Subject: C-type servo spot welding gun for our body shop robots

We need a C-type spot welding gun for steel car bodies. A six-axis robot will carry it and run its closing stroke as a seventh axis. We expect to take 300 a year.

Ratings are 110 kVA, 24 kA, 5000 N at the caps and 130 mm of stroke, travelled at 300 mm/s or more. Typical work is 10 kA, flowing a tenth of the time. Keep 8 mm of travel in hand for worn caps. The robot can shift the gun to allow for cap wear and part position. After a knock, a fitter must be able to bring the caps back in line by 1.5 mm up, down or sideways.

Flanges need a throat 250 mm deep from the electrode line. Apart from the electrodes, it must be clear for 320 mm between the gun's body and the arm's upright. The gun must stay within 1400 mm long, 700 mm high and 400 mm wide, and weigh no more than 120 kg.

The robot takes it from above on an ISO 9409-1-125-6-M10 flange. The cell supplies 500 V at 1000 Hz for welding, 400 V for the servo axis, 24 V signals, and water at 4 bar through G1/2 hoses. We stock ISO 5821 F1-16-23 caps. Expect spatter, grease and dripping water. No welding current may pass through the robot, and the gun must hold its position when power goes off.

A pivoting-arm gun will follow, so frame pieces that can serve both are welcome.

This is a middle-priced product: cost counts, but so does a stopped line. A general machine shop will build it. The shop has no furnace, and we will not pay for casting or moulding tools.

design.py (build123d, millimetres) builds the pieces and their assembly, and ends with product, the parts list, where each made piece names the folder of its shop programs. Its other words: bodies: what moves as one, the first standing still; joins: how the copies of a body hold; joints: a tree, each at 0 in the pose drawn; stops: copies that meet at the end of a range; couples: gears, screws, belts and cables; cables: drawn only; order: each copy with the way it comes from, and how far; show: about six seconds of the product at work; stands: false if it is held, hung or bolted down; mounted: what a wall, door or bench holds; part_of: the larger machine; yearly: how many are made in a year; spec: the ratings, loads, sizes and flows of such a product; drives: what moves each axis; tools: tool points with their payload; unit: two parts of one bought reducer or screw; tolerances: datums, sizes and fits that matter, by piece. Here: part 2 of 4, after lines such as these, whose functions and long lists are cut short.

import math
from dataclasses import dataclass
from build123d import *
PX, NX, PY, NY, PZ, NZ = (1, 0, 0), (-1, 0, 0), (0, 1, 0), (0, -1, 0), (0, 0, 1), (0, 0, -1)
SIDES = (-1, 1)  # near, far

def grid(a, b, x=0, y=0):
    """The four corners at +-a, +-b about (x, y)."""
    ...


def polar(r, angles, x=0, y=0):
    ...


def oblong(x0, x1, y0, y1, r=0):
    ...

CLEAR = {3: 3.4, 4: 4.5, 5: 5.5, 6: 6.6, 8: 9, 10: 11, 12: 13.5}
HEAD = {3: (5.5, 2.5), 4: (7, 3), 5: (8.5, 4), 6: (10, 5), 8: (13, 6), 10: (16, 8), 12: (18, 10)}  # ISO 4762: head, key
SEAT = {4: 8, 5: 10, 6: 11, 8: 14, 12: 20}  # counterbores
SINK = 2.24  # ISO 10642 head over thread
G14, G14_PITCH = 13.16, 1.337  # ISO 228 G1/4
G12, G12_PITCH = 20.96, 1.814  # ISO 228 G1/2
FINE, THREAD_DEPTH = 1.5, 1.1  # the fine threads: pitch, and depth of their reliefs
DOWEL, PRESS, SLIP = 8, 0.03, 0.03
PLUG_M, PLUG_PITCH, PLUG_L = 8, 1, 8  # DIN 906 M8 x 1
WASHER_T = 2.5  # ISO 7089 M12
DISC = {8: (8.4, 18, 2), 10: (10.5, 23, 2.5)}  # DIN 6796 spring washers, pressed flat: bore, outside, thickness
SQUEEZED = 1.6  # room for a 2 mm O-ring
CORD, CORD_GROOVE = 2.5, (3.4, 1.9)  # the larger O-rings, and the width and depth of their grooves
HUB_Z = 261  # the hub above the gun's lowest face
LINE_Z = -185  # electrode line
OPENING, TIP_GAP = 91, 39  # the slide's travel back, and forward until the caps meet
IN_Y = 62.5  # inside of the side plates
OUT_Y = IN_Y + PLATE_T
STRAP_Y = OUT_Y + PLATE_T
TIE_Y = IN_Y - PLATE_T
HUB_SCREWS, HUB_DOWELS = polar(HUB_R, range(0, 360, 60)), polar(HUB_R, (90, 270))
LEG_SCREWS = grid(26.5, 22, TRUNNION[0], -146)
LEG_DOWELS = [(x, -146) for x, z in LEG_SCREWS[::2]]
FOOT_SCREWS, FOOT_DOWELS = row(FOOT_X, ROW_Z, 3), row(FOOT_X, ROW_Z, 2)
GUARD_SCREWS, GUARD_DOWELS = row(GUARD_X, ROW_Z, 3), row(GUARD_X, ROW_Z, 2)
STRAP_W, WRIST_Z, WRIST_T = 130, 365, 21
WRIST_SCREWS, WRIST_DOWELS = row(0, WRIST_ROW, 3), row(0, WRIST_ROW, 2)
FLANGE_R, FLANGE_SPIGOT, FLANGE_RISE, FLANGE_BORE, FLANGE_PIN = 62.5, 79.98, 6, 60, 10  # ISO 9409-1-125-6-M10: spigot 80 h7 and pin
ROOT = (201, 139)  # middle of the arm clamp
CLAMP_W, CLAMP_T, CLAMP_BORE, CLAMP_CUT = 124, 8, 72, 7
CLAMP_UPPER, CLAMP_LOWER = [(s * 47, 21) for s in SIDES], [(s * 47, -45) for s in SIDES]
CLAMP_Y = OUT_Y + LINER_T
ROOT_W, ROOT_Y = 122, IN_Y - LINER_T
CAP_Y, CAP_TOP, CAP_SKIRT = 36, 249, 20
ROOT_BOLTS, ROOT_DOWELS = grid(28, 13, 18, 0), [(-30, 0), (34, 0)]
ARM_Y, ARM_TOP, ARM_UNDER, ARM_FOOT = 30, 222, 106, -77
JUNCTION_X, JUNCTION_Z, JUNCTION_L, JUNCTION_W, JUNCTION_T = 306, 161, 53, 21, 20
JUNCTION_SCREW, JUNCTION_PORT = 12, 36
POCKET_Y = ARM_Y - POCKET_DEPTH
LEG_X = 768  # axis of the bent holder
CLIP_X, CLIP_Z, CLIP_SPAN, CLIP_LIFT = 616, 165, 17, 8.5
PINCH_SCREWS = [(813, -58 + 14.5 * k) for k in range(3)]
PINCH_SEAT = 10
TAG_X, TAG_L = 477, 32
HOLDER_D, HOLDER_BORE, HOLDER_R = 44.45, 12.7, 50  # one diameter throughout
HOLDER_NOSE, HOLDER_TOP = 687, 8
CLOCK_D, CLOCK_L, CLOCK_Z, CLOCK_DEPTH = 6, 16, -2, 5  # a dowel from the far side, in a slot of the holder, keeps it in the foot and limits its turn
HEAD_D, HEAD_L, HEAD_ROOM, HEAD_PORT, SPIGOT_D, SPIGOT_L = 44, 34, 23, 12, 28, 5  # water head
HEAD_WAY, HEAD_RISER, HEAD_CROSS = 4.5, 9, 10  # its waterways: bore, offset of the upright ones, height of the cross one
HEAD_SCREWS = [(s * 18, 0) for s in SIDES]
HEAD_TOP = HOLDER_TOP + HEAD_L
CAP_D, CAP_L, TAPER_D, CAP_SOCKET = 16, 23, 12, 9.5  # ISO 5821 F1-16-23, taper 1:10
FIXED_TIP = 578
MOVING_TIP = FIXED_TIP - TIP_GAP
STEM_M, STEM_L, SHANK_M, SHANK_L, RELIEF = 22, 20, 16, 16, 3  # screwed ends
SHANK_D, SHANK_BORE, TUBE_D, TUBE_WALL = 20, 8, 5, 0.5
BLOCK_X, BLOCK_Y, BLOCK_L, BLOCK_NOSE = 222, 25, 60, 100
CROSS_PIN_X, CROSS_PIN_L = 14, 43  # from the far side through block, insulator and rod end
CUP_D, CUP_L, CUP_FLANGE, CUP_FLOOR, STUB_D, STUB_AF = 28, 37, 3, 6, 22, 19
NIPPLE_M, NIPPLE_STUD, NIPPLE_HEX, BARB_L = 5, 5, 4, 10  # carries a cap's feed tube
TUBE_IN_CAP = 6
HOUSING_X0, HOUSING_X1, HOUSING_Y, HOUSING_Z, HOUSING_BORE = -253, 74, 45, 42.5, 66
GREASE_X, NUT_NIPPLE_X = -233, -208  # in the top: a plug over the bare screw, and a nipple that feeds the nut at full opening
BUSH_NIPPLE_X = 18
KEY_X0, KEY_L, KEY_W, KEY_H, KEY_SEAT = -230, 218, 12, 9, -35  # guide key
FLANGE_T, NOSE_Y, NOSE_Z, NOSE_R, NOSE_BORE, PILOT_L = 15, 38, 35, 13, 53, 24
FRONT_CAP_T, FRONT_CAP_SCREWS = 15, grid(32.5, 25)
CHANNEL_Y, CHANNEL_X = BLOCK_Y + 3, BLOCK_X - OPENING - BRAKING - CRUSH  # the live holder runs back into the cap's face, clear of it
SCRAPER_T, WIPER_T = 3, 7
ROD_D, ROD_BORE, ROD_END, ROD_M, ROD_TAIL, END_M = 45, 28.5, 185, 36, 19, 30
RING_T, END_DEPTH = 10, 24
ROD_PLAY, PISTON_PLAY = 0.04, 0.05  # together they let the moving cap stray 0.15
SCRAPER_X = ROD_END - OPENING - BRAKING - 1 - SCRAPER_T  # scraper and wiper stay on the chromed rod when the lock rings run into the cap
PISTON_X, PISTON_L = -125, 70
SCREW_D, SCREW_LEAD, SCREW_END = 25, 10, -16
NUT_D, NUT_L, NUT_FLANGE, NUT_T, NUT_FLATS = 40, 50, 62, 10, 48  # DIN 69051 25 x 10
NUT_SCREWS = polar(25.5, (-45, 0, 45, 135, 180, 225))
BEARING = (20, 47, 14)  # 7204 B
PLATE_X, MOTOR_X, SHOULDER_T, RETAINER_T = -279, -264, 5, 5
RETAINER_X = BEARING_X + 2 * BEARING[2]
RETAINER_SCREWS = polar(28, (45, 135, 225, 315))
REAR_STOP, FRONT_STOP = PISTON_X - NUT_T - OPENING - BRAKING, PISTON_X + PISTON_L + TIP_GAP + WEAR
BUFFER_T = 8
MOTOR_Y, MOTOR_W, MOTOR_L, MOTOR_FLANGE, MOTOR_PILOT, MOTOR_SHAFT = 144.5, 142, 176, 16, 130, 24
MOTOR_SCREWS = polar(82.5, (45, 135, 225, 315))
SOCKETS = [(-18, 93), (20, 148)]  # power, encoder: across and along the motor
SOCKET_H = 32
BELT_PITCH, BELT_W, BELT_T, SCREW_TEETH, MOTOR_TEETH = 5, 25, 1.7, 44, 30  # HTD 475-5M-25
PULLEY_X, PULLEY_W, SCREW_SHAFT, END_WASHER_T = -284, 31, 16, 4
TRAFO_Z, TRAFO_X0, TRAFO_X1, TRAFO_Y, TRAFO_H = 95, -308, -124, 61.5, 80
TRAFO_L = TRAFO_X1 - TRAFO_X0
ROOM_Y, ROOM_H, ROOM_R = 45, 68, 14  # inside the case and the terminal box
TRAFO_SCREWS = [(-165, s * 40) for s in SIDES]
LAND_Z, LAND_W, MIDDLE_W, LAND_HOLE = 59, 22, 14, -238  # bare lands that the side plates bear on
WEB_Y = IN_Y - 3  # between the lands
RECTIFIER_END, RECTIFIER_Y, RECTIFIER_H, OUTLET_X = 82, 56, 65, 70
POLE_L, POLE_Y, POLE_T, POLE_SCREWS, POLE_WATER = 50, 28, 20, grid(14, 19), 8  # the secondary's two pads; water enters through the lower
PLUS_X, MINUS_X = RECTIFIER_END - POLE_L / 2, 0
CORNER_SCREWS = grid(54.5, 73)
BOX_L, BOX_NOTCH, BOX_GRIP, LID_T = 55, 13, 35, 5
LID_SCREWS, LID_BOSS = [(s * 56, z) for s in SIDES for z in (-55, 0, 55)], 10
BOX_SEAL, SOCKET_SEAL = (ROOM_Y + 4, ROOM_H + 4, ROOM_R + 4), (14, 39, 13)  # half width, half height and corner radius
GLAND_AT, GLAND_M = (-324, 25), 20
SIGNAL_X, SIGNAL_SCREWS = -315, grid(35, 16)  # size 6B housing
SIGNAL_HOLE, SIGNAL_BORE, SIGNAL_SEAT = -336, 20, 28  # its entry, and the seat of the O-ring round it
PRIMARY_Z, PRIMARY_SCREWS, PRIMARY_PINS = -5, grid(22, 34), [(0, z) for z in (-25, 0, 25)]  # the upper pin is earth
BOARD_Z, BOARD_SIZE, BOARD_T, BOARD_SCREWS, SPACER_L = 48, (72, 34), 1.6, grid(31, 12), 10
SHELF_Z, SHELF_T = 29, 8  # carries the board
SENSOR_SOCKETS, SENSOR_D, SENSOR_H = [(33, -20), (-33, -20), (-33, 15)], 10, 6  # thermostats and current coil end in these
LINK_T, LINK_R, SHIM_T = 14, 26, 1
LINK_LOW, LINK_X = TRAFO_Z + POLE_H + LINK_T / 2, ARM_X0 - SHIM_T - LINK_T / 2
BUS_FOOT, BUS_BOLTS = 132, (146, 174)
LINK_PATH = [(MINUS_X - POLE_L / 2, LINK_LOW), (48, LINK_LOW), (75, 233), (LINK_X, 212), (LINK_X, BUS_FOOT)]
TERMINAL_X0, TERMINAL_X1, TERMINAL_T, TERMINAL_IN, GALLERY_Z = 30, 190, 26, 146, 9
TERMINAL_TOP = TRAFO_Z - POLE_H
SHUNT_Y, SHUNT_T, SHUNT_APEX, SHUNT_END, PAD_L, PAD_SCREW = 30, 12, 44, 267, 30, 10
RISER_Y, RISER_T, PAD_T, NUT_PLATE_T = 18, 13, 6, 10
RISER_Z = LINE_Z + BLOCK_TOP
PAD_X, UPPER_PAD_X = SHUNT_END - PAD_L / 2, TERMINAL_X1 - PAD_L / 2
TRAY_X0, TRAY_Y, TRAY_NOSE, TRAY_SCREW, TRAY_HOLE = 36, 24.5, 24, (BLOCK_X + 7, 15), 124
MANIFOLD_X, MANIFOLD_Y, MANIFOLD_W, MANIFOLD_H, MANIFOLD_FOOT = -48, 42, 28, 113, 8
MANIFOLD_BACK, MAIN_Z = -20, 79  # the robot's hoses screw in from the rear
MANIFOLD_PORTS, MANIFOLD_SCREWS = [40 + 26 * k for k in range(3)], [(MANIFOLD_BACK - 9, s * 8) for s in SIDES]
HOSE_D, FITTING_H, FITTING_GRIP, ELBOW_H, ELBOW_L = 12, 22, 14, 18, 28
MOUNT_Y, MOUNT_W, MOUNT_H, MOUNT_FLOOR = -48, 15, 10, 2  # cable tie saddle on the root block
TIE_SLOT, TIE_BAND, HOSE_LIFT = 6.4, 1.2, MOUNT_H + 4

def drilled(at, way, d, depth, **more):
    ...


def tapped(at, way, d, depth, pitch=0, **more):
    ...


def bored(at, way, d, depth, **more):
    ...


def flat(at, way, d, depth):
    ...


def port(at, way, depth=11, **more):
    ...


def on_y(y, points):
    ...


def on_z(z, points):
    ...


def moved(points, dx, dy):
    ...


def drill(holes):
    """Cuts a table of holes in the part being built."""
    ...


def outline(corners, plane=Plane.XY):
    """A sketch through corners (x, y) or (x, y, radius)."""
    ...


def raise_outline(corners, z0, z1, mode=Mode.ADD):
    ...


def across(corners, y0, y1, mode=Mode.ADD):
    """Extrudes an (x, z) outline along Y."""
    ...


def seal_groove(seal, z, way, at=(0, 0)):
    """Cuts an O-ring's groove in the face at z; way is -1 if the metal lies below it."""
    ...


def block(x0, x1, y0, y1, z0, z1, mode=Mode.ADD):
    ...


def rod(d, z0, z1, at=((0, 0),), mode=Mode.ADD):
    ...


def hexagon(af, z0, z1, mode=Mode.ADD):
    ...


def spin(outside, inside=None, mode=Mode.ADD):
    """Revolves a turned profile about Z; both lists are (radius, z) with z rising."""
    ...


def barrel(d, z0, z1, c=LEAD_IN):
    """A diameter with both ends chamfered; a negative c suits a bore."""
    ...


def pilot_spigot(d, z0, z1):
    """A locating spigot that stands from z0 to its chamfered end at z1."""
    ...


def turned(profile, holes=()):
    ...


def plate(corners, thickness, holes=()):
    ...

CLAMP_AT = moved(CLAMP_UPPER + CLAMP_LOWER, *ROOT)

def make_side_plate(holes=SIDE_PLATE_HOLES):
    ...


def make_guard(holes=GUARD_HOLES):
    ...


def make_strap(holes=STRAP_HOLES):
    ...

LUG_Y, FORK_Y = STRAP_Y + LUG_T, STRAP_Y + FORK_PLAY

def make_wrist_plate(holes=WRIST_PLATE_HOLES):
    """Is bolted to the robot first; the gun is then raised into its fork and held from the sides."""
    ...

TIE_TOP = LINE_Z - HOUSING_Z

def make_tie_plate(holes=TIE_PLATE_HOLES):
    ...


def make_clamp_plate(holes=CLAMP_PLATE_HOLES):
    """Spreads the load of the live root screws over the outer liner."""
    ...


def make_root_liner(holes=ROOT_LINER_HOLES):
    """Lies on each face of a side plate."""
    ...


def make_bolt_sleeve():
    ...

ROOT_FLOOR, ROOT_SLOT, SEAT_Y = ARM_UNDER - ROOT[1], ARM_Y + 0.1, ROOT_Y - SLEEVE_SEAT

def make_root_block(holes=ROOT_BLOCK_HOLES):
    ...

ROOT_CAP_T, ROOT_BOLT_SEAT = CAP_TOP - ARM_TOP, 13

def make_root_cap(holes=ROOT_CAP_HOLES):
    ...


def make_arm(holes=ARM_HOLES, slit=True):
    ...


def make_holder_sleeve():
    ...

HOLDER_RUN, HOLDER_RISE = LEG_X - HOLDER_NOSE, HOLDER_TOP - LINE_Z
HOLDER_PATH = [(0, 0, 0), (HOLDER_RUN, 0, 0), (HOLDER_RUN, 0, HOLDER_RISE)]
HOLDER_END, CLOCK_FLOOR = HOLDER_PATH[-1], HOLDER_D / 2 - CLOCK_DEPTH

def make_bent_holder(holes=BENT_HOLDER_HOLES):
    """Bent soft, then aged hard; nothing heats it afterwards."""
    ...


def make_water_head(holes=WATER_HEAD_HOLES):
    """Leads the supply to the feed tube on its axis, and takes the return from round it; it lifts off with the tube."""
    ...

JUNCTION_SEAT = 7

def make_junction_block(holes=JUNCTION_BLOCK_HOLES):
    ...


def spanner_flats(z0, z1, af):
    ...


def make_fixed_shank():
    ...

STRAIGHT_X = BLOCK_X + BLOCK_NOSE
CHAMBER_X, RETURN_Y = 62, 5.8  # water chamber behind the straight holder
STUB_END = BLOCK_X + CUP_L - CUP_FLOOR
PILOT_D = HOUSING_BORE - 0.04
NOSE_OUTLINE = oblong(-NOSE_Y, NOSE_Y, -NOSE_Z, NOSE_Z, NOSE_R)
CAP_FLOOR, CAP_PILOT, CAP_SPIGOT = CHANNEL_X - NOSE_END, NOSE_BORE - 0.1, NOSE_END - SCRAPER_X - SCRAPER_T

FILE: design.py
FRONT_CAP_HOLES = [drilled(on_z(FRONT_CAP_T, FRONT_CAP_SCREWS), NZ, CLEAR[5], FRONT_CAP_T), bored([(0, 0, -CAP_SPIGOT)], PZ, ROD_D + 2, CAP_FLOOR + CAP_SPIGOT)]


def make_front_cap(holes=FRONT_CAP_HOLES):
    with BuildPart() as part:
        raise_outline(NOSE_OUTLINE, 0, FRONT_CAP_T)
        block(-CHANNEL_Y, CHANNEL_Y, -NOSE_Z, NOSE_Z, CAP_FLOOR, FRONT_CAP_T, Mode.SUBTRACT)
        pilot_spigot(CAP_PILOT, 0, -CAP_SPIGOT)
        drill(holes)
    return part.part


WIPER_X, BUSH_X = SCRAPER_X - WIPER_T, FRONT_STOP + BUFFER_T
GUIDE_L, GUIDE_SHOULDER, GUIDE_COLLAR, GUIDE_SEAT = WIPER_X - BUSH_X, HOUSING_X1 - PILOT_L - BUSH_X, 26, NOSE_BORE + 0.07
GUIDE_BUSH = ([*barrel(PILOT_D, 0, GUIDE_COLLAR), (28, GUIDE_COLLAR), (28, GUIDE_SHOULDER), (GUIDE_SEAT / 2, GUIDE_SHOULDER), (GUIDE_SEAT / 2, GUIDE_L - 2), (NOSE_BORE / 2 - 0.5, GUIDE_L)],
              barrel(ROD_D, 0, GUIDE_L, -1))
GREASE_GROOVE, GREASE_DEPTH = [BUSH_NIPPLE_X - BUSH_X + s * 2 for s in SIDES], 1.5  # one round the collar and one round the bore
GUIDE_BUSH_HOLES = [drilled([(0, s * HOUSING_BORE / 2, BUSH_NIPPLE_X - BUSH_X)], (0, -s, 0), 3, (HOUSING_BORE - ROD_D) / 2) for s in SIDES]
SCRAPER = barrel(NOSE_BORE - 0.2, 0, SCRAPER_T, 0.3), [(ROD_D / 2 + 1, 0), (ROD_D / 2 + 0.1, SCRAPER_T - 0.6), (ROD_D / 2 + 0.1, SCRAPER_T)]


def make_guide_bush():
    """Its bore is honed to size once it is pressed in."""
    with BuildPart() as part:
        spin(*GUIDE_BUSH)
        spin([(HOUSING_BORE / 2, z) for z in GREASE_GROOVE], [(HOUSING_BORE / 2 - GREASE_DEPTH, z) for z in GREASE_GROOVE], Mode.SUBTRACT)
        rod(ROD_D + 2 * GREASE_DEPTH, *GREASE_GROOVE, mode=Mode.SUBTRACT)
        drill(GUIDE_BUSH_HOLES)
    return part.part


def make_scraper():
    return turned(SCRAPER)


ROD_X = PISTON_X + PISTON_L
ROD_L = ROD_END - ROD_X
ROD_THREAD = END_DEPTH + 4
ROD_RELIEF = ROD_M / 2 - THREAD_DEPTH
PUSH_ROD = ([*barrel(ROD_M, -ROD_TAIL, 0, THREAD_DEPTH)[:2], (ROD_M / 2, -RELIEF), (ROD_RELIEF, -RELIEF), (ROD_RELIEF, 0), *barrel(ROD_D - ROD_PLAY, 0, ROD_L)],
            [(ROD_BORE / 2, -ROD_TAIL), (ROD_BORE / 2, ROD_L - ROD_THREAD), (END_M / 2, ROD_L - ROD_THREAD), (END_M / 2, ROD_L)])
PUSH_ROD_HOLES = [drilled(on_z(ROD_L, polar((ROD_D + END_M) / 4, (0, 180))), NZ, 4, 6, blind=True)]  # for the pin spanner that tightens it in the piston


def make_push_rod():
    return turned(PUSH_ROD, PUSH_ROD_HOLES)


END_THREAD = END_DEPTH + 2 * RING_T
ROD_END_L = STUB_END - ROD_END + END_DEPTH
ROD_END_PROFILE = ([*barrel(END_M, 0, END_THREAD, THREAD_DEPTH), (STUB_D / 2 - 0.02, END_THREAD), *barrel(STUB_D - 0.04, 0, ROD_END_L, 1)[2:]],)
ROD_END_FLATS = (END_THREAD + 2, END_THREAD + 12, STUB_AF)
ROD_END_HOLES = [drilled([(0, STUB_D / 2, BLOCK_X + CROSS_PIN_X - ROD_END + END_DEPTH)], NY, DOWEL + 0.1, STUB_D)]
LOCK_RING = barrel(ROD_D - 0.1, 0, RING_T, 0.4), barrel(END_M, 0, RING_T, -0.3)
LOCK_RING_HOLES = [drilled([(0, s * ROD_D / 2, RING_T / 2)], (0, -s, 0), 4, 4, blind=True) for s in SIDES]  # for a hook spanner


def make_rod_end():
    with BuildPart() as part:
        spin(*ROD_END_PROFILE)
        spanner_flats(*ROD_END_FLATS)
        drill(ROD_END_HOLES)
    return part.part


def make_lock_ring():
    return turned(LOCK_RING, LOCK_RING_HOLES)


PISTON_BORE = PISTON_L - ROD_TAIL
PISTON = (barrel(HOUSING_BORE - PISTON_PLAY, 0, PISTON_L, 1),
          [(NUT_D / 2 + 0.52, 0), (NUT_D / 2 + 0.02, 0.5), (NUT_D / 2 + 0.02, PISTON_BORE), (ROD_M / 2, PISTON_BORE), (ROD_M / 2, PISTON_L)])
NUT_GREASE, ROD_LOCK = NUT_NIPPLE_X - PISTON_X + OPENING, PISTON_L - 10  # the grease way to the nut, and the set screw on the rod's thread
PISTON_HOLES = [
    tapped(on_z(0, NUT_SCREWS), PZ, 6, 12, blind=True),
    drilled([(0, HOUSING_BORE / 2, NUT_GREASE)], NY, 5, (HOUSING_BORE - NUT_D) / 2 + 0.5),
    tapped([(0, HOUSING_BORE / 2, ROD_LOCK)], NY, 6, (HOUSING_BORE - ROD_M) / 2 + 0.5)]
PISTON_SLOT, PISTON_SLOT_TOP = KEY_W + 0.08, KEY_SEAT + KEY_H + 2


def make_piston(holes=PISTON_HOLES):
    with BuildPart() as part:
        spin(*PISTON)
        block(-PISTON_SLOT / 2, PISTON_SLOT / 2, -HOUSING_BORE, PISTON_SLOT_TOP, 0, PISTON_L, Mode.SUBTRACT)
        drill(holes)
    return part.part


RETAINER = barrel(HOUSING_BORE - 1, 0, RETAINER_T), [(20, 0), (20, 1), (13.5, 1), (13.5, RETAINER_T)]
RETAINER_HOLES = [drilled(on_z(RETAINER_T, RETAINER_SCREWS), NZ, CLEAR[4], RETAINER_T, sink=SINK * 4)]
END_WASHER = barrel(30, 0, END_WASHER_T), [(CLEAR[6] / 2, 0), (CLEAR[6] / 2, END_WASHER_T)]


def make_bearing_retainer():
    return turned(RETAINER, RETAINER_HOLES)


def make_end_washer():
    return turned(END_WASHER)


# ================================================================ terminal box and welding circuit
BOX_WALL = TRAFO_H - ROOM_H
SIGNAL_AT, PRIMARY_AT, BOARD_AT = moved(SIGNAL_SCREWS, SIGNAL_X, 0), moved(PRIMARY_SCREWS, 0, PRIMARY_Z), moved(BOARD_SCREWS, 0, BOARD_Z)
PINS_AT = moved(PRIMARY_PINS, 0, PRIMARY_Z)
BOX_OUTLINE, ROOM_OUTLINE = oblong(-TRAFO_Y, TRAFO_Y, -TRAFO_H, TRAFO_H, 1.5), oblong(-ROOM_Y, ROOM_Y, -ROOM_H, ROOM_H, ROOM_R)
TERMINAL_BOX_HOLES = [
    drilled(on_z(-BOX_GRIP, CORNER_SCREWS), PZ, CLEAR[6], BOX_GRIP),
    tapped(on_z(-BOX_L, LID_SCREWS), PZ, 4, 9, blind=True),
    tapped(on_z(-SHELF_T, BOARD_AT), PZ, 3, SHELF_T),
    drilled([(0, TRAFO_H, SIGNAL_HOLE - TRAFO_X0)], NY, SIGNAL_BORE, BOX_WALL),
    tapped([(y, TRAFO_H, x - TRAFO_X0) for x, y in SIGNAL_AT[:2]], NY, 4, 7.5, blind=True),
    tapped([(GLAND_AT[1], -TRAFO_H, GLAND_AT[0] - TRAFO_X0)], PY, GLAND_M, BOX_WALL + 1, FINE)]


def corner_notches(z0, z1):
    for y, z in grid(TRAFO_Y, TRAFO_H):
        raise_outline(oblong(y - BOX_NOTCH, y + BOX_NOTCH, z - BOX_NOTCH, z + BOX_NOTCH, 6), z0, z1, Mode.SUBTRACT)


def make_terminal_box(holes=TERMINAL_BOX_HOLES, grooves=True):
    """A frame with an O-ring in each face; it is wired from the rear before its lid goes on."""
    with BuildPart() as part:
        raise_outline(BOX_OUTLINE, -BOX_L, 0)
        raise_outline(ROOM_OUTLINE, -BOX_L, -SHELF_T, Mode.SUBTRACT)
        raise_outline(oblong(-ROOM_Y, ROOM_Y, -ROOM_H, SHELF_Z, ROOM_R), -SHELF_T, 0, Mode.SUBTRACT)
        corner_notches(-BOX_L, -BOX_GRIP)
        if grooves:
            seal_groove(BOX_SEAL, 0, -1)
            seal_groove(BOX_SEAL, -BOX_L, 1)
        drill(holes)
    return part.part


BOX_LID_HOLES = [
    drilled(on_z(-LID_T, LID_SCREWS), PZ, CLEAR[4], LID_T, sink=SINK * 4),
    drilled(on_z(-LID_T, PINS_AT), PZ, 16.5, LID_T + LID_BOSS),
    tapped(on_z(-LID_T, PRIMARY_AT), PZ, 5, 10, blind=True)]


def make_box_lid(holes=BOX_LID_HOLES):
    """Carries the primary socket; a boss inside keeps that one's screw holes blind."""
    with BuildPart() as part:
        raise_outline(BOX_OUTLINE, -LID_T, 0)
        corner_notches(-LID_T, 0)
        raise_outline(moved(oblong(-28, 28, -40, 40, 6), 0, PRIMARY_Z), 0, LID_BOSS)
        drill(holes)
    return part.part


TERMINAL_SEAT, POLE_SEAL = 11, 14
TERMINAL_BLOCK_HOLES = [
    drilled(on_z(0, moved(POLE_SCREWS, PLUS_X, 0)), PZ, CLEAR[8], TERMINAL_T, seat=(DISC[8][1] + 1, TERMINAL_SEAT)),
    drilled(on_z(TERMINAL_T, [(UPPER_PAD_X, s * PAD_SCREW) for s in SIDES]), NZ, CLEAR[8], TERMINAL_T),
    drilled([(TERMINAL_X0, 0, GALLERY_Z)], PX, 11.8, TERMINAL_IN - 2 - TERMINAL_X0, blind=True),
    port([(TERMINAL_X0, 0, GALLERY_Z)], PX),
    port([(TERMINAL_IN, 0, TERMINAL_T)], NZ, 10),
    drilled([(PLUS_X, 0, TERMINAL_T)], NZ, POLE_WATER, TERMINAL_T - GALLERY_Z, blind=True, seat=(POLE_SEAL, SQUEEZED))]


def make_terminal_block(holes=TERMINAL_BLOCK_HOLES):
    """Hangs under the plus pad, carries the shunt, and leads the transformer's water in."""
    return plate(oblong(TERMINAL_X0, TERMINAL_X1, -SHUNT_Y, SHUNT_Y, 2), TERMINAL_T, holes)


def pad_holes(kind, thickness, d, **more):
    return [kind([(0, s * PAD_SCREW, thickness) for s in SIDES], NZ, d, thickness, **more)]


PAD_OUTLINE = oblong(-PAD_L / 2, PAD_L / 2, -SHUNT_Y, SHUNT_Y, 2)
RISER_HOLES = pad_holes(drilled, RISER_T, CLEAR[8])
SHUNT_CLAMP_HOLES = pad_holes(drilled, PAD_T, CLEAR[8], sink=SINK * 8)
NUT_PLATE_HOLES = pad_holes(tapped, NUT_PLATE_T, 8)


def make_shunt_riser(holes=RISER_HOLES):
    return plate(oblong(-PAD_L / 2, PAD_L / 2, -RISER_Y, RISER_Y, 4), RISER_T, holes)


def make_shunt_clamp(holes=SHUNT_CLAMP_HOLES):
    return plate(PAD_OUTLINE, PAD_T, holes)


def make_nut_plate(holes=NUT_PLATE_HOLES):
    return plate(PAD_OUTLINE, NUT_PLATE_T, holes)


TRAY_END, TRAY_T = SHUNT_END - 3, RISER_T - 0.2
TRAY_HOLES = [drilled([(TRAY_SCREW[0], s * TRAY_SCREW[1], TRAY_T) for s in SIDES], NZ, CLEAR[5], TRAY_T, sink=SINK * 5),
              drilled([(TRAY_HOLE, -TRAY_Y, TRAY_T / 2)], PY, 4, 10, blind=True)]


def make_shunt_tray(holes=TRAY_HOLES):
    """Travels with the holder and keeps the shunt off the actuator."""
    with BuildPart() as part:
        across([(TRAY_X0 - 8, 0), (TRAY_END, 0), (TRAY_END, 1.5), (TRAY_END - TRAY_NOSE, TRAY_T), (TRAY_X0, TRAY_T), (TRAY_X0 - 8, TRAY_T - 5)], -TRAY_Y, TRAY_Y)
        raise_outline(oblong(SHUNT_END - PAD_L - 0.2, SHUNT_END + 5, -RISER_Y - 0.2, RISER_Y + 0.2, 4.2), 0, TRAY_T, Mode.SUBTRACT)
        drill(holes)
    return part.part


MANIFOLD_HOLES = [
    drilled([(0, 0, MANIFOLD_H)], NZ, 11, MANIFOLD_H - MANIFOLD_PORTS[0] + 6, blind=True),
    port([(0, 0, MANIFOLD_H)], NZ, 10),
    tapped([(MANIFOLD_BACK, 0, MAIN_Z)], PX, G12, 14, G12_PITCH, blind=True, floor=-MANIFOLD_BACK),
    port([(MANIFOLD_W / 2, 0, z) for z in MANIFOLD_PORTS], NX, 10),
    drilled(on_z(0, MANIFOLD_SCREWS), PZ, CLEAR[6], MANIFOLD_FOOT)]


def make_manifold(holes=MANIFOLD_HOLES):
    half, heel = MANIFOLD_W / 2, MANIFOLD_BACK - 17
    with BuildPart() as part:
        across([(heel, 0), (half, 0), (half, MANIFOLD_H), (MANIFOLD_BACK, MANIFOLD_H), (MANIFOLD_BACK, MANIFOLD_FOOT, 3.5), (heel, MANIFOLD_FOOT)], -half, half)
        drill(holes)
    return part.part


def make_sensor_board():
    w, h = BOARD_SIZE
    return plate(oblong(-w / 2, w / 2, -h / 2, h / 2), BOARD_T, [drilled(on_z(BOARD_T, BOARD_SCREWS), NZ, 3.2, BOARD_T)])


# ================================================================ bought parts
def make_screw(m, length):
    """ISO 4762."""
    head, key = HEAD[m]
    tip = min(0.12 * m, 0.6)
    with BuildPart() as part:
        spin([(m / 2 - tip, -length), (m / 2, tip - length), (m / 2, 0), (head / 2, 0), (head / 2, 0.9 * m), (head / 2 - 0.09 * m, m)])
        hexagon(key, 0.45 * m, m, Mode.SUBTRACT)
    return part.part


def make_sunk_screw(m, length):
    """ISO 10642."""
    with BuildPart() as part:
        spin([(0.4 * m, -length), (m / 2, 0.1 * m - length), (m / 2, -0.62 * m), (SINK * m / 2, 0)])
        hexagon({4: 2.5, 5: 3, 8: 5, 10: 6, 12: 8}[m], -0.44 * m, 0, Mode.SUBTRACT)
    return part.part


def make_plug(d, length, key):
    with BuildPart() as part:
        spin(barrel(d, -length, 0))
        hexagon(key, -0.45 * length, 0, Mode.SUBTRACT)
    return part.part


def make_ring(bore, d, length):
    with BuildPart() as part:
        rod(d, 0, length)
        rod(bore, 0, length, mode=Mode.SUBTRACT)
    return part.part


def make_collar_plug():
    """DIN 908."""
    with BuildPart() as part:
        spin([*barrel(PLUG_M, -PLUG_L, 0)[:2], (PLUG_M / 2, 0), (6, 0), (6, 2.5), (5.5, 3)])
        hexagon(4, -1, 3, Mode.SUBTRACT)
    return part.part


def make_grease_nipple():
    """DIN 71412 A, M6."""
    with BuildPart() as part:
        rod(6, -5.5, 0)
        hexagon(7, 0, 3)
        spin([(2.9, 3), (2.4, 5.5), (3.25, 7.5), (3.25, 8.3), (2, 10.3)])
        rod(2, -5.5, 7, mode=Mode.SUBTRACT)
    return part.part


NUT_M10, WASHER_M10 = (16, 8.4), (10.5, 20, 2)  # ISO 4032 and ISO 7089


def make_nut():
    af, height = NUT_M10
    with BuildPart() as part:
        spin(barrel(18.5, 0, height, 1))
        hexagon(af, 0, height, Mode.INTERSECT)
        rod(10, 0, height, mode=Mode.SUBTRACT)
    return part.part


def make_dowel(length, d=DOWEL):
    """ISO 8735, with its pulling thread at z = 0."""
    with BuildPart() as part:
        spin(barrel(d, -length, 0, 0.6))
        rod(0.525 * d, -1.25 * d, 0, mode=Mode.SUBTRACT)
    return part.part


def make_o_ring(bore):
    with BuildPart() as part:
        Torus(bore / 2 + 1, 1)
    return part.part


def make_seal(seal):
    """An O-ring as it lies in its groove, whose mouth is at z = 0."""
    y, h, r = seal
    with BuildPart() as part:
        with BuildSketch(Plane.XY.offset(-CORD_GROOVE[1] / 2), mode=Mode.PRIVATE) as loop:
            RectangleRounded(2 * y, 2 * h, r)
        way = loop.sketch.wire()
        with BuildSketch(Plane(way @ 0, z_dir=way % 0)):
            Circle(CORD / 2)
        sweep(path=way)
    return part.part


def make_cap():
    with BuildPart() as part:
        rod(CAP_D, 0, CAP_L)
        fillet(part.edges().sort_by(Axis.Z)[-1], 6)
        spin([(TAPER_D / 2, 0), (TAPER_D / 2 - CAP_SOCKET / 20, CAP_SOCKET), (0, CAP_SOCKET + 2)], mode=Mode.SUBTRACT)
    return part.part


def make_fitting():
    """The hose is pushed over a tail inside the ferrule; the tail is left out"""
    r = HOSE_D / 2
    with BuildPart() as part:
        rod(G14, -8, 0)
        hexagon(17, 0, 7)
        spin([(r + 1.9, 7), (r + 1.9, FITTING_H - 3), (r + 1, FITTING_H - 3), (r + 1, FITTING_H - 1), (r + 1.7, FITTING_H - 1), (r + 1.7, FITTING_H)])
        rod(HOSE_D - 5, -8, FITTING_H, mode=Mode.SUBTRACT)
        rod(HOSE_D + 0.2, FITTING_H - FITTING_GRIP, FITTING_H, mode=Mode.SUBTRACT)
    return part.part


def make_elbow():
    with BuildPart() as part:
        rod(G14, -8, 0)
        rod(17, 0, 3)
        rod(14, 3, ELBOW_H)
        with Locations((0, 0, ELBOW_H)):
            Sphere(7.4)
        with Locations(Plane((0, 0, ELBOW_H), z_dir=PX)):
            Cylinder(7.2, ELBOW_L, align=(Align.CENTER, Align.CENTER, Align.MIN))
        with Locations(Plane((ELBOW_L - FITTING_GRIP - 1, 0, ELBOW_H), z_dir=PX)):
            Cylinder(8, FITTING_GRIP - 1, align=(Align.CENTER, Align.CENTER, Align.MIN))
        rod(8.4, -8, ELBOW_H + 4.4, mode=Mode.SUBTRACT)
        for r, x in ((4, 0), (HOSE_D / 2 + 0.1, ELBOW_L - FITTING_GRIP)):
            with Locations(Plane((x, 0, ELBOW_H), z_dir=PX)):
                Cylinder(r, ELBOW_L, align=(Align.CENTER, Align.CENTER, Align.MIN), mode=Mode.SUBTRACT)
    return part.part


def make_tube_nipple():
    barb, end = TUBE_D / 2 - TUBE_WALL + 0.04, NIPPLE_HEX + BARB_L
    with BuildPart() as part:
        spin([(NIPPLE_M / 2, -NIPPLE_STUD), (NIPPLE_M / 2, 0), (barb, 0), (barb, end - 2), (barb - 0.3, end)])
        hexagon(7, 0, NIPPLE_HEX)
        rod(3.1, -NIPPLE_STUD, end, mode=Mode.SUBTRACT)
    return part.part


INNER_TUBE_X = BLOCK_X + CHAMBER_X + NIPPLE_HEX


def make_inner_tube():
    return make_ring(TUBE_D - 2 * TUBE_WALL, TUBE_D, MOVING_TIP - CAP_L + TUBE_IN_CAP - INNER_TUBE_X)


def make_feed_tube():
    """As it lies in the bent holder, from the fixed cap to the water head."""
    start = (FIXED_TIP + CAP_L - TUBE_IN_CAP - HOLDER_NOSE, 0, 0)
    with BuildPart() as part:
        with BuildLine():
            FilletPolyline(start, HOLDER_PATH[1], (HOLDER_RUN, 0, HOLDER_RISE - NIPPLE_HEX), radius=HOLDER_R)
        with BuildSketch(Plane(start, z_dir=PX)):
            Circle(TUBE_D / 2)
            Circle(TUBE_D / 2 - TUBE_WALL, mode=Mode.SUBTRACT)
        sweep()
    return part.part


def make_clip_strap():
    r = CLIP_LIFT
    with BuildPart() as part:
        with BuildSketch(Plane.YZ):
            with Locations((0, r)):
                Circle(r + 1)
            Rectangle(2 * r + 2, r, align=(Align.CENTER, Align.MIN))
            split(bisect_by=Plane.XZ, keep=Keep.BOTTOM)
        extrude(amount=5, both=True)
        with BuildSketch():
            SlotOverall(2 * CLIP_SPAN + 12, 12, rotation=90)
        extrude(amount=1)
        with BuildSketch(Plane.YZ):
            with Locations((0, r)):
                Circle(r)
            Rectangle(2 * r, r, align=(Align.CENTER, Align.MIN))
        extrude(amount=7, both=True, mode=Mode.SUBTRACT)
        rod(CLEAR[5], 0, 1, [(0, s * CLIP_SPAN) for s in SIDES], Mode.SUBTRACT)
    return part.part


def make_clip_liner():
    with BuildPart() as part:
        with Locations(Plane((0, 0, CLIP_LIFT), z_dir=PX)):
            Cylinder(CLIP_LIFT, 20)
        with Locations(*[Plane((s * 8.1, 0, CLIP_LIFT), z_dir=PX) for s in SIDES]):
            Cylinder(CLIP_LIFT + 2.5, 3.8)
        split(bisect_by=Plane.XY.offset(0.01), keep=Keep.TOP)
        with Locations(Plane((0, 0, CLIP_LIFT), z_dir=PX)):
            Cylinder(HOSE_D / 2 + 0.1, 20, mode=Mode.SUBTRACT)
    return part.part

def make_tie_mount():
    half = MOUNT_W / 2
    with BuildPart() as part:
        raise_outline(oblong(-half, half, -half, half, 2), 0, MOUNT_H)
        block(-half, half, -4.5, 4.5, MOUNT_FLOOR, MOUNT_H, Mode.SUBTRACT)
        block(-2.6, 2.6, -half, half, TIE_SLOT - 0.3, TIE_SLOT + TIE_BAND, Mode.SUBTRACT)
        rod(CLEAR[4], 0, MOUNT_H, mode=Mode.SUBTRACT)
    return part.part


def make_cable_tie():
    """Runs through the saddle's slot and over the hose."""
    top = HOSE_LIFT + HOSE_D / 2 + 0.1
    with BuildPart() as part:
        for t, mode in ((TIE_BAND, Mode.ADD), (0, Mode.SUBTRACT)):
            y, z = MOUNT_W / 2 + t, TIE_SLOT + TIE_BAND - t
            extrude(outline([(-y, z), (y, z), (y, top + t, 6 + t), (-y, top + t, 6 + t)], Plane.YZ), 2.3, both=True, mode=mode)
        block(-3, 3, -3, 3, top + 0.5, top + 5)
        block(-2.3, 2.3, -0.6, 0.6, top + 5, top + 11)
    return part.part


def make_tag():
    with BuildPart() as part:
        raise_outline(oblong(-TAG_L / 2, TAG_L / 2, -8, 8, 3), 0, 11)
        fillet(part.faces().sort_by(Axis.Z)[-1].edges(), 1.5)
    return part.part


def make_shunt_lug():
    """The pressure-welded end of the flexible shunt, whose bow is among the cables."""
    return plate(oblong(-PAD_L / 2, PAD_L / 2, -SHUNT_Y, SHUNT_Y), SHUNT_T, pad_holes(drilled, SHUNT_T, CLEAR[8]))


BUSBAR_HOLES = [
    drilled(on_z(LINK_LOW + LINK_T / 2, moved(POLE_SCREWS, MINUS_X, 0)), NZ, CLEAR[8] + 1, LINK_T),
    drilled([(LINK_X - LINK_T / 2, 0, z) for z in BUS_BOLTS], PX, CLEAR[10], LINK_T)]


def make_busbar():
    """A pack of foils, solid only at its ends; its bow takes up what the arm and the transformer stray."""
    with BuildPart() as part:
        with BuildLine():
            FilletPolyline(*on_y(0, LINK_PATH), radius=LINK_R)
        with BuildSketch(Plane(on_y(0, LINK_PATH)[0], x_dir=PY, z_dir=PX)):
            Rectangle(2 * POLE_Y, LINK_T)
        sweep()
        drill(BUSBAR_HOLES)
    return part.part


def make_bimetal_shim():
    """Copper toward the busbar, aluminium toward the arm."""
    return plate(oblong(-POLE_Y, POLE_Y, BUS_FOOT, sum(BUS_BOLTS) - BUS_FOOT), SHIM_T, [drilled([(0, z, SHIM_T) for z in BUS_BOLTS], NZ, CLEAR[10], SHIM_T)])


# The transformer is one bought unit, potted and tested
MANIFOLD_AT = [(MANIFOLD_X + x, s * MANIFOLD_Y + y) for s in SIDES for x, y in MANIFOLD_SCREWS]
STUD_D, STUD_H = 14, 6
CASE_HOLES = [
    tapped(on_z(0, CORNER_SCREWS), PZ, 6, 17, blind=True),
    *[tapped([(s * WEB_Y, z, x - TRAFO_X0) for x, z in TRAFO_SCREWS], (-s, 0, 0), 10, WEB_Y - ROOM_Y) for s in SIDES],
    *[tapped([(s * IN_Y, t * LAND_Z, LAND_HOLE - TRAFO_X0) for t in SIDES], (-s, 0, 0), 10, 10, blind=True, floor=14) for s in SIDES],
    tapped([(y, TRAFO_H, x - TRAFO_X0) for x, y in SIGNAL_AT[2:]], NY, 4, 7.5, blind=True)]
RECTIFIER_HOLES = [
    tapped([(y, RECTIFIER_H, x - TRAFO_X0) for x, y in MANIFOLD_AT], NY, 6, 14, blind=True),
    port([(MANIFOLD_Y, RECTIFIER_H, OUTLET_X - TRAFO_X0)], NY)]
POLE_HOLES = [tapped(on_z(POLE_T, POLE_SCREWS), NZ, 8, 16, blind=True, floor=18)]
STUD_HOLES = [tapped([(0, 0, STUD_H)], NZ, 8, 13, blind=True, floor=14)]


def make_transformer_case():
    inner, outer = LAND_Z - LAND_W / 2, LAND_Z + LAND_W / 2
    upper = [(IN_Y, MIDDLE_W / 2), (WEB_Y, MIDDLE_W / 2), (WEB_Y, inner), (IN_Y, inner), (IN_Y, outer), (TRAFO_Y, outer), (TRAFO_Y, TRAFO_H, 1.5)]
    side = [(y, -z, *radius) for y, z, *radius in upper[::-1]] + upper
    with BuildPart() as part:
        raise_outline(side + [(-y, *rest) for y, *rest in side[::-1]], 0, TRAFO_L)
        raise_outline(ROOM_OUTLINE, 0, TRAFO_L, Mode.SUBTRACT)
        drill(CASE_HOLES)
    return part.part


def make_transformer_winding():
    return plate(ROOM_OUTLINE, TRAFO_L, [flat(on_z(0, PINS_AT), PZ, STUD_D, 2 * STUD_H), flat(on_z(0, SENSOR_SOCKETS), PZ, SENSOR_D + 0.04, SENSOR_H)])


def make_rectifier():
    end = RECTIFIER_END - TRAFO_X0
    with BuildPart() as part:
        raise_outline(oblong(-RECTIFIER_Y, RECTIFIER_Y, -RECTIFIER_H, RECTIFIER_H, 2), TRAFO_L, end)
        for s in SIDES:
            for z in (-40, 0, 40):
                block(*sorted((s * RECTIFIER_Y, s * (RECTIFIER_Y - 3))), z - 16, z + 16, end - 90, end - 6, Mode.SUBTRACT)
        drill(RECTIFIER_HOLES)
    return part.part


def make_pole(water=False):
    return plate(oblong(-POLE_L / 2, POLE_L / 2, -POLE_Y, POLE_Y, 2), POLE_T, POLE_HOLES + [drilled([(0, 0, POLE_T)], NZ, POLE_WATER, POLE_T)] * water)


def make_primary_terminal():
    return turned((barrel(STUD_D, -2 * STUD_H, STUD_H),), STUD_HOLES)


def make_sensor_socket():
    """Lies half in the transformer's potting."""
    return turned((barrel(SENSOR_D, -SENSOR_H, SENSOR_H),), [flat([(0, 0, SENSOR_H)], NZ, 5, 4)])


PRIMARY_L, PRIMARY_SEAT, SLEEVE_REACH, PIN_D, PIN_STUD = 28, 11, 22, 10, 11
PIN_L = BOX_L + LID_T - STUD_H + PRIMARY_L - 3


def make_primary_pin():
    """Screws into a terminal, and reaches through the lid into the socket."""
    with BuildPart() as part:
        spin([(4, -PIN_STUD), (4, 0), (PIN_D / 2, 0), (PIN_D / 2, PIN_L - 17), (4, PIN_L - 17), *barrel(8, 0, PIN_L, 1)[2:]])
        hexagon(13, 0, 8)
    return part.part


def make_primary_socket():
    with BuildPart() as part:
        raise_outline(oblong(-30, 30, -44, 44, 6), -PRIMARY_L, 0)
        chamfer(part.faces().sort_by(Axis.Z)[0].edges(), 4)
        block(-30, 30, 13, 19, -PRIMARY_L, 5 - PRIMARY_L, Mode.SUBTRACT)
        for s in SIDES:
            block(*sorted((s * 28, s * 30)), 13, 19, -PRIMARY_L, 0, Mode.SUBTRACT)
            block(*sorted((s * 29, s * 30)), -4, 6, -13, 0, Mode.SUBTRACT)
        rod(16, 0, SLEEVE_REACH, PRIMARY_PINS)
        rod(PIN_D + 0.1, -PRIMARY_L, SLEEVE_REACH, PRIMARY_PINS, Mode.SUBTRACT)
        rod(11.5, -PRIMARY_L, -8, PRIMARY_PINS, Mode.SUBTRACT)
        seal_groove(SOCKET_SEAL, 0, -1)
        drill([drilled(on_z(-PRIMARY_L, PRIMARY_SCREWS), PZ, CLEAR[5], PRIMARY_L, seat=(SEAT[5], PRIMARY_SEAT))])
    return part.part


SIGNAL_FLANGE, LEVER_PIVOT = 4, (-26, 22)


def make_signal_housing():
    with BuildPart() as part:
        raise_outline(oblong(-40, 40, -21.5, 21.5, 4), 0, SIGNAL_FLANGE)
        raise_outline(oblong(-30.5, 30.5, -20, 20, 4), SIGNAL_FLANGE, 36)
        raise_outline(oblong(-40, 39, -11, 11, 3), SIGNAL_FLANGE, 29)
        raise_outline(oblong(-28.5, 26, -14, 14, 3), SIGNAL_FLANGE, 16, Mode.SUBTRACT)
        drill([drilled([(SIGNAL_HOLE - SIGNAL_X, 0, 0)], PZ, SIGNAL_BORE, SIGNAL_FLANGE, seat=(SIGNAL_SEAT, SQUEEZED))])
        with Locations(Plane((LEVER_PIVOT[0], 0, LEVER_PIVOT[1]), z_dir=PY)):
            Cylinder(3, 48)
        rod(CLEAR[4], 0, SIGNAL_FLANGE, SIGNAL_SCREWS, Mode.SUBTRACT)
    return part.part


def make_signal_lever():
    cheek = [(-42, 39, 2), (-34, 48, 5), (-26, 49, 8), (4, 41, 5), (20, 42, 3), (42, 30), (33, 26), (15, 32, 5), (-1, 29, 5), (-21, 14, 8), (-36, 17, 7),
             (-35, 29, 2), (-24, 32, 2), (-24, 37, 2), (-40, 35, 1)]
    with BuildPart() as part:
        for s in SIDES:
            across(cheek, *sorted((s * 20.1, s * 23)))
        across([(4, 37), (24, 37), (20, 41), (4, 40)], -20.1, 20.1)
        with Locations(Plane((LEVER_PIVOT[0], 0, LEVER_PIVOT[1]), z_dir=PY)):
            Cylinder(3.05, 48, mode=Mode.SUBTRACT)
    return part.part


GLAND_STUD = 10


def make_gland():
    with BuildPart() as part:
        rod(GLAND_M, -GLAND_STUD, 0)
        spin([(26, 0), (26, 2), (24, 5)])
        hexagon(42, 5, 22)
        spin([(21, 22), (21, 25), (19, 32)])
    return part.part


def keyway(d, w, depth, z0, z1):
    block(-w / 2, w / 2, d / 2 - depth, d, z0, z1, Mode.SUBTRACT)


SCREW_KEY, MOTOR_KEY, KEY_Z = (5, 5, 3), (8, 7, 4), (-26, -4)  # DIN 6885: width, height, depth in the shaft; place along the pulley


def make_key(size):
    with BuildPart() as part:
        block(-size[0] / 2, size[0] / 2, 0, size[1], *KEY_Z)
    return part.part


def make_ball_screw():
    """z = 0 is the pulley's shoulder."""
    end, shoulder = 0.5 - PULLEY_W, RETAINER_X - PULLEY_X
    with BuildPart() as part:
        spin([*barrel(SCREW_SHAFT, end, 0)[:2], (SCREW_SHAFT / 2, 0), *barrel(BEARING[0], 0, 10)[:2], (BEARING[0] / 2, shoulder), (SCREW_D / 2, shoulder),
              *barrel(SCREW_D, 0, SCREW_END - PULLEY_X, 1.5)[2:]])
        keyway(SCREW_SHAFT, SCREW_KEY[0], SCREW_KEY[2], *KEY_Z)
        rod(6, end, end + 16, mode=Mode.SUBTRACT)
    return part.part


def make_ball_nut():
    with BuildPart() as part:
        rod(NUT_FLANGE, -NUT_T, 0)
        block(-NUT_FLANGE, NUT_FLANGE, -NUT_FLATS / 2, NUT_FLATS / 2, -NUT_T, 0, Mode.INTERSECT)
        pilot_spigot(NUT_D, 0, NUT_L)
        rod(SCREW_D + 0.1, -NUT_T, NUT_L, mode=Mode.SUBTRACT)
        rod(CLEAR[6], -NUT_T, 0, NUT_SCREWS, Mode.SUBTRACT)
        drill([drilled([(0, NUT_D / 2, NUT_GREASE)], NY, 4, NUT_D / 4)])
    return part.part


def make_locknut():
    with BuildPart() as part:
        spin([(14, 0), (16, 1), (16, 5), (14, 6)], [(10, 0), (10, 6)])
        with PolarLocations(16, 4):
            Box(4, 4, 12, mode=Mode.SUBTRACT)
    return part.part


def pulley_d(teeth):
    return teeth * BELT_PITCH / math.pi - 1.14


def make_pulley(teeth, bore, key, hub=0):
    with BuildPart() as part:
        with BuildSketch():
            Circle(pulley_d(teeth) / 2)
            with PolarLocations(pulley_d(teeth) / 2 - 0.6, teeth):
                Circle(1.55, mode=Mode.SUBTRACT)
        extrude(amount=-PULLEY_W)
        if hub:
            rod(38, 0, hub)
            rod(pulley_d(teeth) + 7, -2, 0)
            rod(pulley_d(teeth) + 7, -PULLEY_W, 2 - PULLEY_W)
        rod(bore, -PULLEY_W, hub, mode=Mode.SUBTRACT)
        block(-key[0] / 2, key[0] / 2, 0, bore / 2 + key[1] - key[2] + 0.2, -PULLEY_W, hub, Mode.SUBTRACT)
    return part.part


def make_belt():
    """Its back only; the teeth lie in the pulleys' grooves"""
    big, small = pulley_d(SCREW_TEETH) / 2, pulley_d(MOTOR_TEETH) / 2
    wrap = math.degrees(math.acos((big - small) / MOTOR_Y))
    with BuildPart() as part:
        with BuildSketch():
            for t, mode in ((BELT_T, Mode.ADD), (0, Mode.SUBTRACT)):
                a, b = polar(big + t, (wrap, 180, -wrap)), polar(small + t, (-wrap, 0, wrap), MOTOR_Y)
                with BuildLine() as loop:
                    ThreePointArc(*a)
                    Line(a[2], b[0])
                    ThreePointArc(*b)
                    Line(b[2], a[0])
                make_face(loop.edges(), mode=mode)
        extrude(amount=BELT_W / 2, both=True)
    return part.part


# The motor is one bought unit
MOTOR_BEARINGS = [(30, 62, 16, 4), (17, 40, 12, 113)]  # 6206 and 6203: bore, outside, width, place
STATOR_Z, BRAKE_Z, ENCODER_Z = (34, 78), 126, 151
BRAKE_LEAD = (SOCKETS[0][0], 48)


def make_motor_case():
    half, cut = MOTOR_W / 2, 38
    with BuildPart() as part:
        raise_outline(oblong(-half, half, -half, half, 10), 0, MOTOR_FLANGE)
        with BuildSketch(Plane.XY.offset(MOTOR_FLANGE)) as body:
            Rectangle(MOTOR_W, MOTOR_W)
            chamfer(body.vertices(), cut)
            fillet(body.vertices(), 10)
        extrude(amount=MOTOR_L - MOTOR_FLANGE)
        fillet(part.faces().sort_by(Axis.Z)[-1].edges(), 4)
        pilot_spigot(MOTOR_PILOT, 0, -3.5)
        front, rear = MOTOR_BEARINGS
        spin([(21, -3.5), (21, front[3]), (front[1] / 2, front[3]), (front[1] / 2, 20), (60, 20), (60, rear[3]), (rear[1] / 2, rear[3]), (rear[1] / 2, BRAKE_Z), (60, BRAKE_Z), (60, 170)], mode=Mode.SUBTRACT)
        rod(CLEAR[10], 0, MOTOR_FLANGE, MOTOR_SCREWS, Mode.SUBTRACT)
        rod(6, rear[3], BRAKE_Z, [BRAKE_LEAD], Mode.SUBTRACT)
        drill([flat([(y, half, z) for y, z in SOCKETS], NY, 14, 20)])
    return part.part


def make_stator():
    z0, z1 = STATOR_Z
    with BuildPart() as part:
        spin([(52, z0 - 12), (56, z0 - 8), (56, z0), (60, z0), (60, z1), (56, z1), (56, z1 + 8), (52, z1 + 12)], [(40, z0 - 12), (39, z0), (36.5, z0), (36.5, z1), (39, z1), (40, z1 + 12)])
    return part.part


def make_rotor():
    z0, z1 = STATOR_Z
    rear, end = MOTOR_BEARINGS[1][3], PULLEY_X - PULLEY_W + 1 - MOTOR_X
    with BuildPart() as part:
        spin([*barrel(MOTOR_SHAFT, end, 0)[:2], (MOTOR_SHAFT / 2, 0), (15, 0), (15, 20), (18, 20), (18, z0), (35.5, z0), (35.5, z1), (15, z1), (15, rear - 6), (11, rear - 6), (11, rear), (8.5, rear),
              (8.5, BRAKE_Z + 14.2), (38, BRAKE_Z + 14.2), (38, BRAKE_Z + 17), (5, BRAKE_Z + 17), (5, ENCODER_Z + 12)])
        keyway(MOTOR_SHAFT, MOTOR_KEY[0], MOTOR_KEY[2], *[z + PULLEY_X - MOTOR_X for z in KEY_Z])
        rod(6, end, end + 16, mode=Mode.SUBTRACT)
    return part.part


def make_brake():
    with BuildPart() as part:
        spin([(44, 0), (44, 21)], [(14, 0), (14, 14), (40, 14), (40, 17.2), (14, 17.2), (14, 21)])
    return part.part


def make_encoder():
    with BuildPart() as part:
        spin([(24, 0), (24, 170 - ENCODER_Z)], [(5.05, 0), (5.05, 13), (0, 13), (0, 170 - ENCODER_Z)])
    return part.part


SOCKET_L = 23


def make_motor_socket():
    """M23, angled; it stands on z = 0 and faces -X."""
    with BuildPart() as part:
        raise_outline(oblong(-13, 13, -13, 13, 3), 0, 4)
        spin([(12.5, 4), (12.5, 10), (10.5, 15), (10.5, SOCKET_H - 12)])
        raise_outline(oblong(-11.5, 11.5, -11.5, 11.5, 5), SOCKET_H - 12, SOCKET_H + 11.5)
        fillet(part.faces().sort_by(Axis.Z)[-1].edges(), 4)
        with Locations(Plane((0, 0, SOCKET_H), z_dir=NX)):
            Cylinder(11, SOCKET_L, align=(Align.CENTER, Align.CENTER, Align.MIN))
        with Locations(Plane((-SOCKET_L, 0, SOCKET_H), z_dir=NX)):
            Cylinder(11.5, 9, align=(Align.CENTER, Align.CENTER, Align.MIN))
        rod(14, 0, 12, mode=Mode.SUBTRACT)
    return part.part


def make_motor_plug():
    with BuildPart() as part:
        spin([(12.5, 0), (13.5, 1), (13.5, 25), (12, 26), (12.5, 27), (12.5, 60), (12, 60.5), (12.5, 61), (12.5, 64), (12, 64.5), (12.5, 65), (12.5, 76), (8, 79)], [(11.5, 0), (11.5, 10), (0, 10), (0, 79)])
        with PolarLocations(14.1, 12):
            Cylinder(1.3, 50, mode=Mode.SUBTRACT)
    return part.part


# ================================================================ assembly
def point(x, y, z):
    """From the hub's frame to the floor's."""
    return [x, y, z + HUB_Z]


def stand(at, way=PZ, toward=None):
    """Sets a piece's origin at a place, with its Z along way and its X along toward."""
    return Location(Plane(point(*at), x_dir=toward or (PY if way[0] else PX), z_dir=way))


def side_on(y, x=0, z=0):
    """A flat piece, as sketched, with its z = 0 at y."""
    return stand((x, y, z), NY)


def axial(x, y=0, z=LINE_Z):
    return stand((x, y, z), PX)


def both_sides(y, points, x=0, z=0):
    """Places that face outward at +-y, the near ones first."""
    return [stand((x + a, s * y, z + b), (0, s, 0)) for s in SIDES for a, b in points]


def on_line(x, points, way, y=0, z=LINE_Z):
    return [stand((x, y + a, z + b), way) for a, b in points]


def upright(z, points, way=PZ):
    return [stand((a, b, z), way) for a, b in points]


def heading(angle):
    return (math.cos(math.radians(angle)), 0, math.sin(math.radians(angle)))


def copies(part, places):
    return [place * part for place in places]


TRAFO_TOP, RECTIFIER_TOP, ROOT_TOP = TRAFO_Z + TRAFO_H, TRAFO_Z + RECTIFIER_H, ROOT[1] + ROOT_W / 2
BOX_X, BOARD_X, SHUNT_Z = TRAFO_X0 - BOX_L, TRAFO_X0 - SHELF_T - SPACER_L, RISER_Z + RISER_T
LID_X, LINK_TOP, LINK_BACK = BOX_X - LID_T, LINK_LOW + LINK_T / 2, LINK_X - LINK_T / 2
JUNCTION_ELBOW, HOLDER_ELBOW = 140, 197  # where the elbows point
HOSE_Z = ROOT_TOP + HOSE_LIFT
SOCKET_AT = [(MOTOR_X + z, MOTOR_Y + y, LINE_Z + MOTOR_W / 2) for y, z in SOCKETS]
PULLEY_END = PULLEY_X - PULLEY_W
MANIFOLD_FACE = MANIFOLD_X + MANIFOLD_W / 2
TRAFO_IN, TRAFO_OUT = (TERMINAL_IN, 0, TERMINAL_TOP), (OUTLET_X, MANIFOLD_Y, RECTIFIER_TOP)


def manifold_port(side, k):
    return (MANIFOLD_FACE, side * MANIFOLD_Y, RECTIFIER_TOP + MANIFOLD_PORTS[k])


if __name__ == "__main__":
    m10x30, dowel, elbow, fitting, g14_plug = make_screw(10, 30), make_dowel(24), make_elbow(), make_fitting(), make_plug(G14, 8, 6)
    m8x30, m6x16, m4x10, m8_plug = make_screw(8, 30), make_screw(6, 16), make_screw(4, 10), make_plug(PLUG_M, PLUG_L, 4)
    disc, disc_t = make_ring(*DISC[8]), DISC[8][2]
    pad, upper_pad = ([(x, s * PAD_SCREW) for s in SIDES] for x in (PAD_X, UPPER_PAD_X))
    plus, minus = moved(POLE_SCREWS, PLUS_X, 0), moved(POLE_SCREWS, MINUS_X, 0)
    assembly = Compound(children=[
        *copies(make_side_plate(), [side_on(-IN_Y), side_on(OUT_Y)]),  # Side plate
        *copies(make_guard(), [side_on(-TIE_Y), side_on(IN_Y)]),  # Guard
        stand((HOUSING_X0, 0, TIE_TOP)) * make_tie_plate(),  # Tie plate-1
        *copies(make_strap(), [side_on(-OUT_Y), side_on(STRAP_Y)]),  # Strap
        stand((0, 0, WRIST_Z)) * make_wrist_plate(),  # Wrist plate-1
        stand((FLANGE_R, 0, WRIST_Z + 8)) * make_dowel(24, FLANGE_PIN),  # Flange pin-1
        *copies(m10x30, both_sides(IN_Y, GUARD_SCREWS)),  # Guard screw
        *copies(make_dowel(30), both_sides(IN_Y, GUARD_DOWELS)),  # Guard dowel
        *copies(make_screw(10, 45), both_sides(OUT_Y, FOOT_SCREWS)),  # Foot screw
        *copies(make_dowel(40), both_sides(OUT_Y - 4, FOOT_DOWELS)),  # Foot dowel
        *copies(m10x30, both_sides(OUT_Y, LEG_SCREWS)),  # Leg screw
        *copies(dowel, both_sides(OUT_Y - 2, LEG_DOWELS)),  # Leg dowel
        *copies(m10x30, both_sides(OUT_Y, TRAFO_SCREWS, z=TRAFO_Z)),  # Transformer screw
        *copies(m10x30, both_sides(STRAP_Y, HUB_SCREWS)),  # Hub screw
        *copies(dowel, both_sides(STRAP_Y - 5, HUB_DOWELS)),  # Hub dowel
        *copies(make_screw(12, 30), both_sides(LUG_Y, WRIST_SCREWS)),  # Wrist screw
        *copies(dowel, both_sides(LUG_Y - 4, WRIST_DOWELS)),  # Wrist dowel

        stand((ROOT[0], 0, ROOT[1])) * make_root_block(),  # Root block-1
        *copies(make_dowel(40), upright(ROOT[1] - ROOT_W / 2, moved(ROOT_DOWELS, ROOT[0], 0), NZ)),  # Root dowel
        *copies(make_root_liner(), [side_on(y, *ROOT) for y in (-ROOT_Y, IN_Y, -OUT_Y, CLAMP_Y)]),  # Root liner
        *copies(make_bolt_sleeve(), both_sides(SEAT_Y, CLAMP_AT)),  # Bolt sleeve
        *copies(make_clamp_plate(), [stand((ROOT[0], s * CLAMP_Y, ROOT[1]), (0, s, 0), (-s, 0, 0)) for s in SIDES]),  # Clamp plate
        *copies(make_ring(13, 24, WASHER_T), both_sides(CLAMP_Y + CLAMP_T, CLAMP_UPPER, *ROOT)),  # Clamp washer
        *copies(make_screw(12, 55), both_sides(CLAMP_Y + CLAMP_T + WASHER_T, CLAMP_UPPER, *ROOT)),  # Clamp screw
        *copies(make_sunk_screw(12, 50), both_sides(CLAMP_Y + CLAMP_T, CLAMP_LOWER, *ROOT)),  # Sunk clamp screw
        side_on(0) * make_arm(),  # Arm-1
        stand((ROOT[0], 0, ARM_TOP)) * make_root_cap(),  # Root cap-1
        *copies(make_screw(12, 150), upright(CAP_TOP - ROOT_BOLT_SEAT, moved(ROOT_BOLTS, ROOT[0], 0))),  # Root bolt
        stand((LEG_X, 0, ARM_FOOT)) * make_holder_sleeve(),  # Holder sleeve-1
        stand((HOLDER_NOSE, 0, LINE_Z)) * make_bent_holder(),  # Bent holder-1
        stand((LEG_X, CLOCK_FLOOR + 0.5 + CLOCK_L, CLOCK_Z), PY) * make_dowel(CLOCK_L, CLOCK_D),  # Holder dowel-1
        stand((LEG_X, 0, HOLDER_TOP)) * make_water_head(),  # Water head-1
        stand((LEG_X, 0, HOLDER_TOP - SPIGOT_L - SQUEEZED / 2)) * make_o_ring(SPIGOT_D - 4),  # Head O-ring-1
        *copies(make_screw(4, 45), upright(HEAD_TOP, moved(HEAD_SCREWS, LEG_X, 0))),  # Head screw
        stand((LEG_X, 0.4 - HEAD_D / 2, HOLDER_TOP + HEAD_CROSS), NY) * m8_plug,  # Head plug-1
        *copies(make_tube_nipple(), [stand((LEG_X, 0, HOLDER_TOP), NZ), axial(BLOCK_X + CHAMBER_X)]),  # Tube nipple
        stand((HOLDER_NOSE, 0, LINE_Z)) * make_feed_tube(),  # Feed tube-1
        *copies(fitting, upright(HEAD_TOP, [(LEG_X, s * HEAD_PORT) for s in SIDES])),  # Head fitting
        *copies(make_screw(8, 45), both_sides(ARM_Y - PINCH_SEAT, PINCH_SCREWS)[3:]),  # Pinch screw
        stand((HOLDER_NOSE, 0, LINE_Z), NX) * make_fixed_shank(),  # Fixed shank-1
        *copies(make_o_ring(16), [axial(HOLDER_NOSE + STEM_L + SQUEEZED / 2), axial(STRAIGHT_X - STEM_L - SQUEEZED / 2)]),  # Stem O-ring
        *copies(make_cap(), [stand((FIXED_TIP + CAP_L, 0, LINE_Z), NX), axial(MOVING_TIP - CAP_L)]),  # Electrode cap
        *copies(make_junction_block(), both_sides(POCKET_Y, [(JUNCTION_X, JUNCTION_Z)])),  # Junction block
        *copies(make_screw(6, 25), both_sides(POCKET_Y + JUNCTION_T - JUNCTION_SEAT, [(JUNCTION_X + JUNCTION_SCREW, JUNCTION_Z)])),  # Junction screw
        *copies(fitting, [stand((JUNCTION_X + JUNCTION_L, s * (POCKET_Y + JUNCTION_T / 2), JUNCTION_Z), PX) for s in SIDES]),  # Junction fitting
        *copies(elbow, [stand((JUNCTION_X + JUNCTION_PORT, s * (POCKET_Y + JUNCTION_T), JUNCTION_Z), (0, s, 0), heading(JUNCTION_ELBOW)) for s in SIDES]),  # Junction elbow
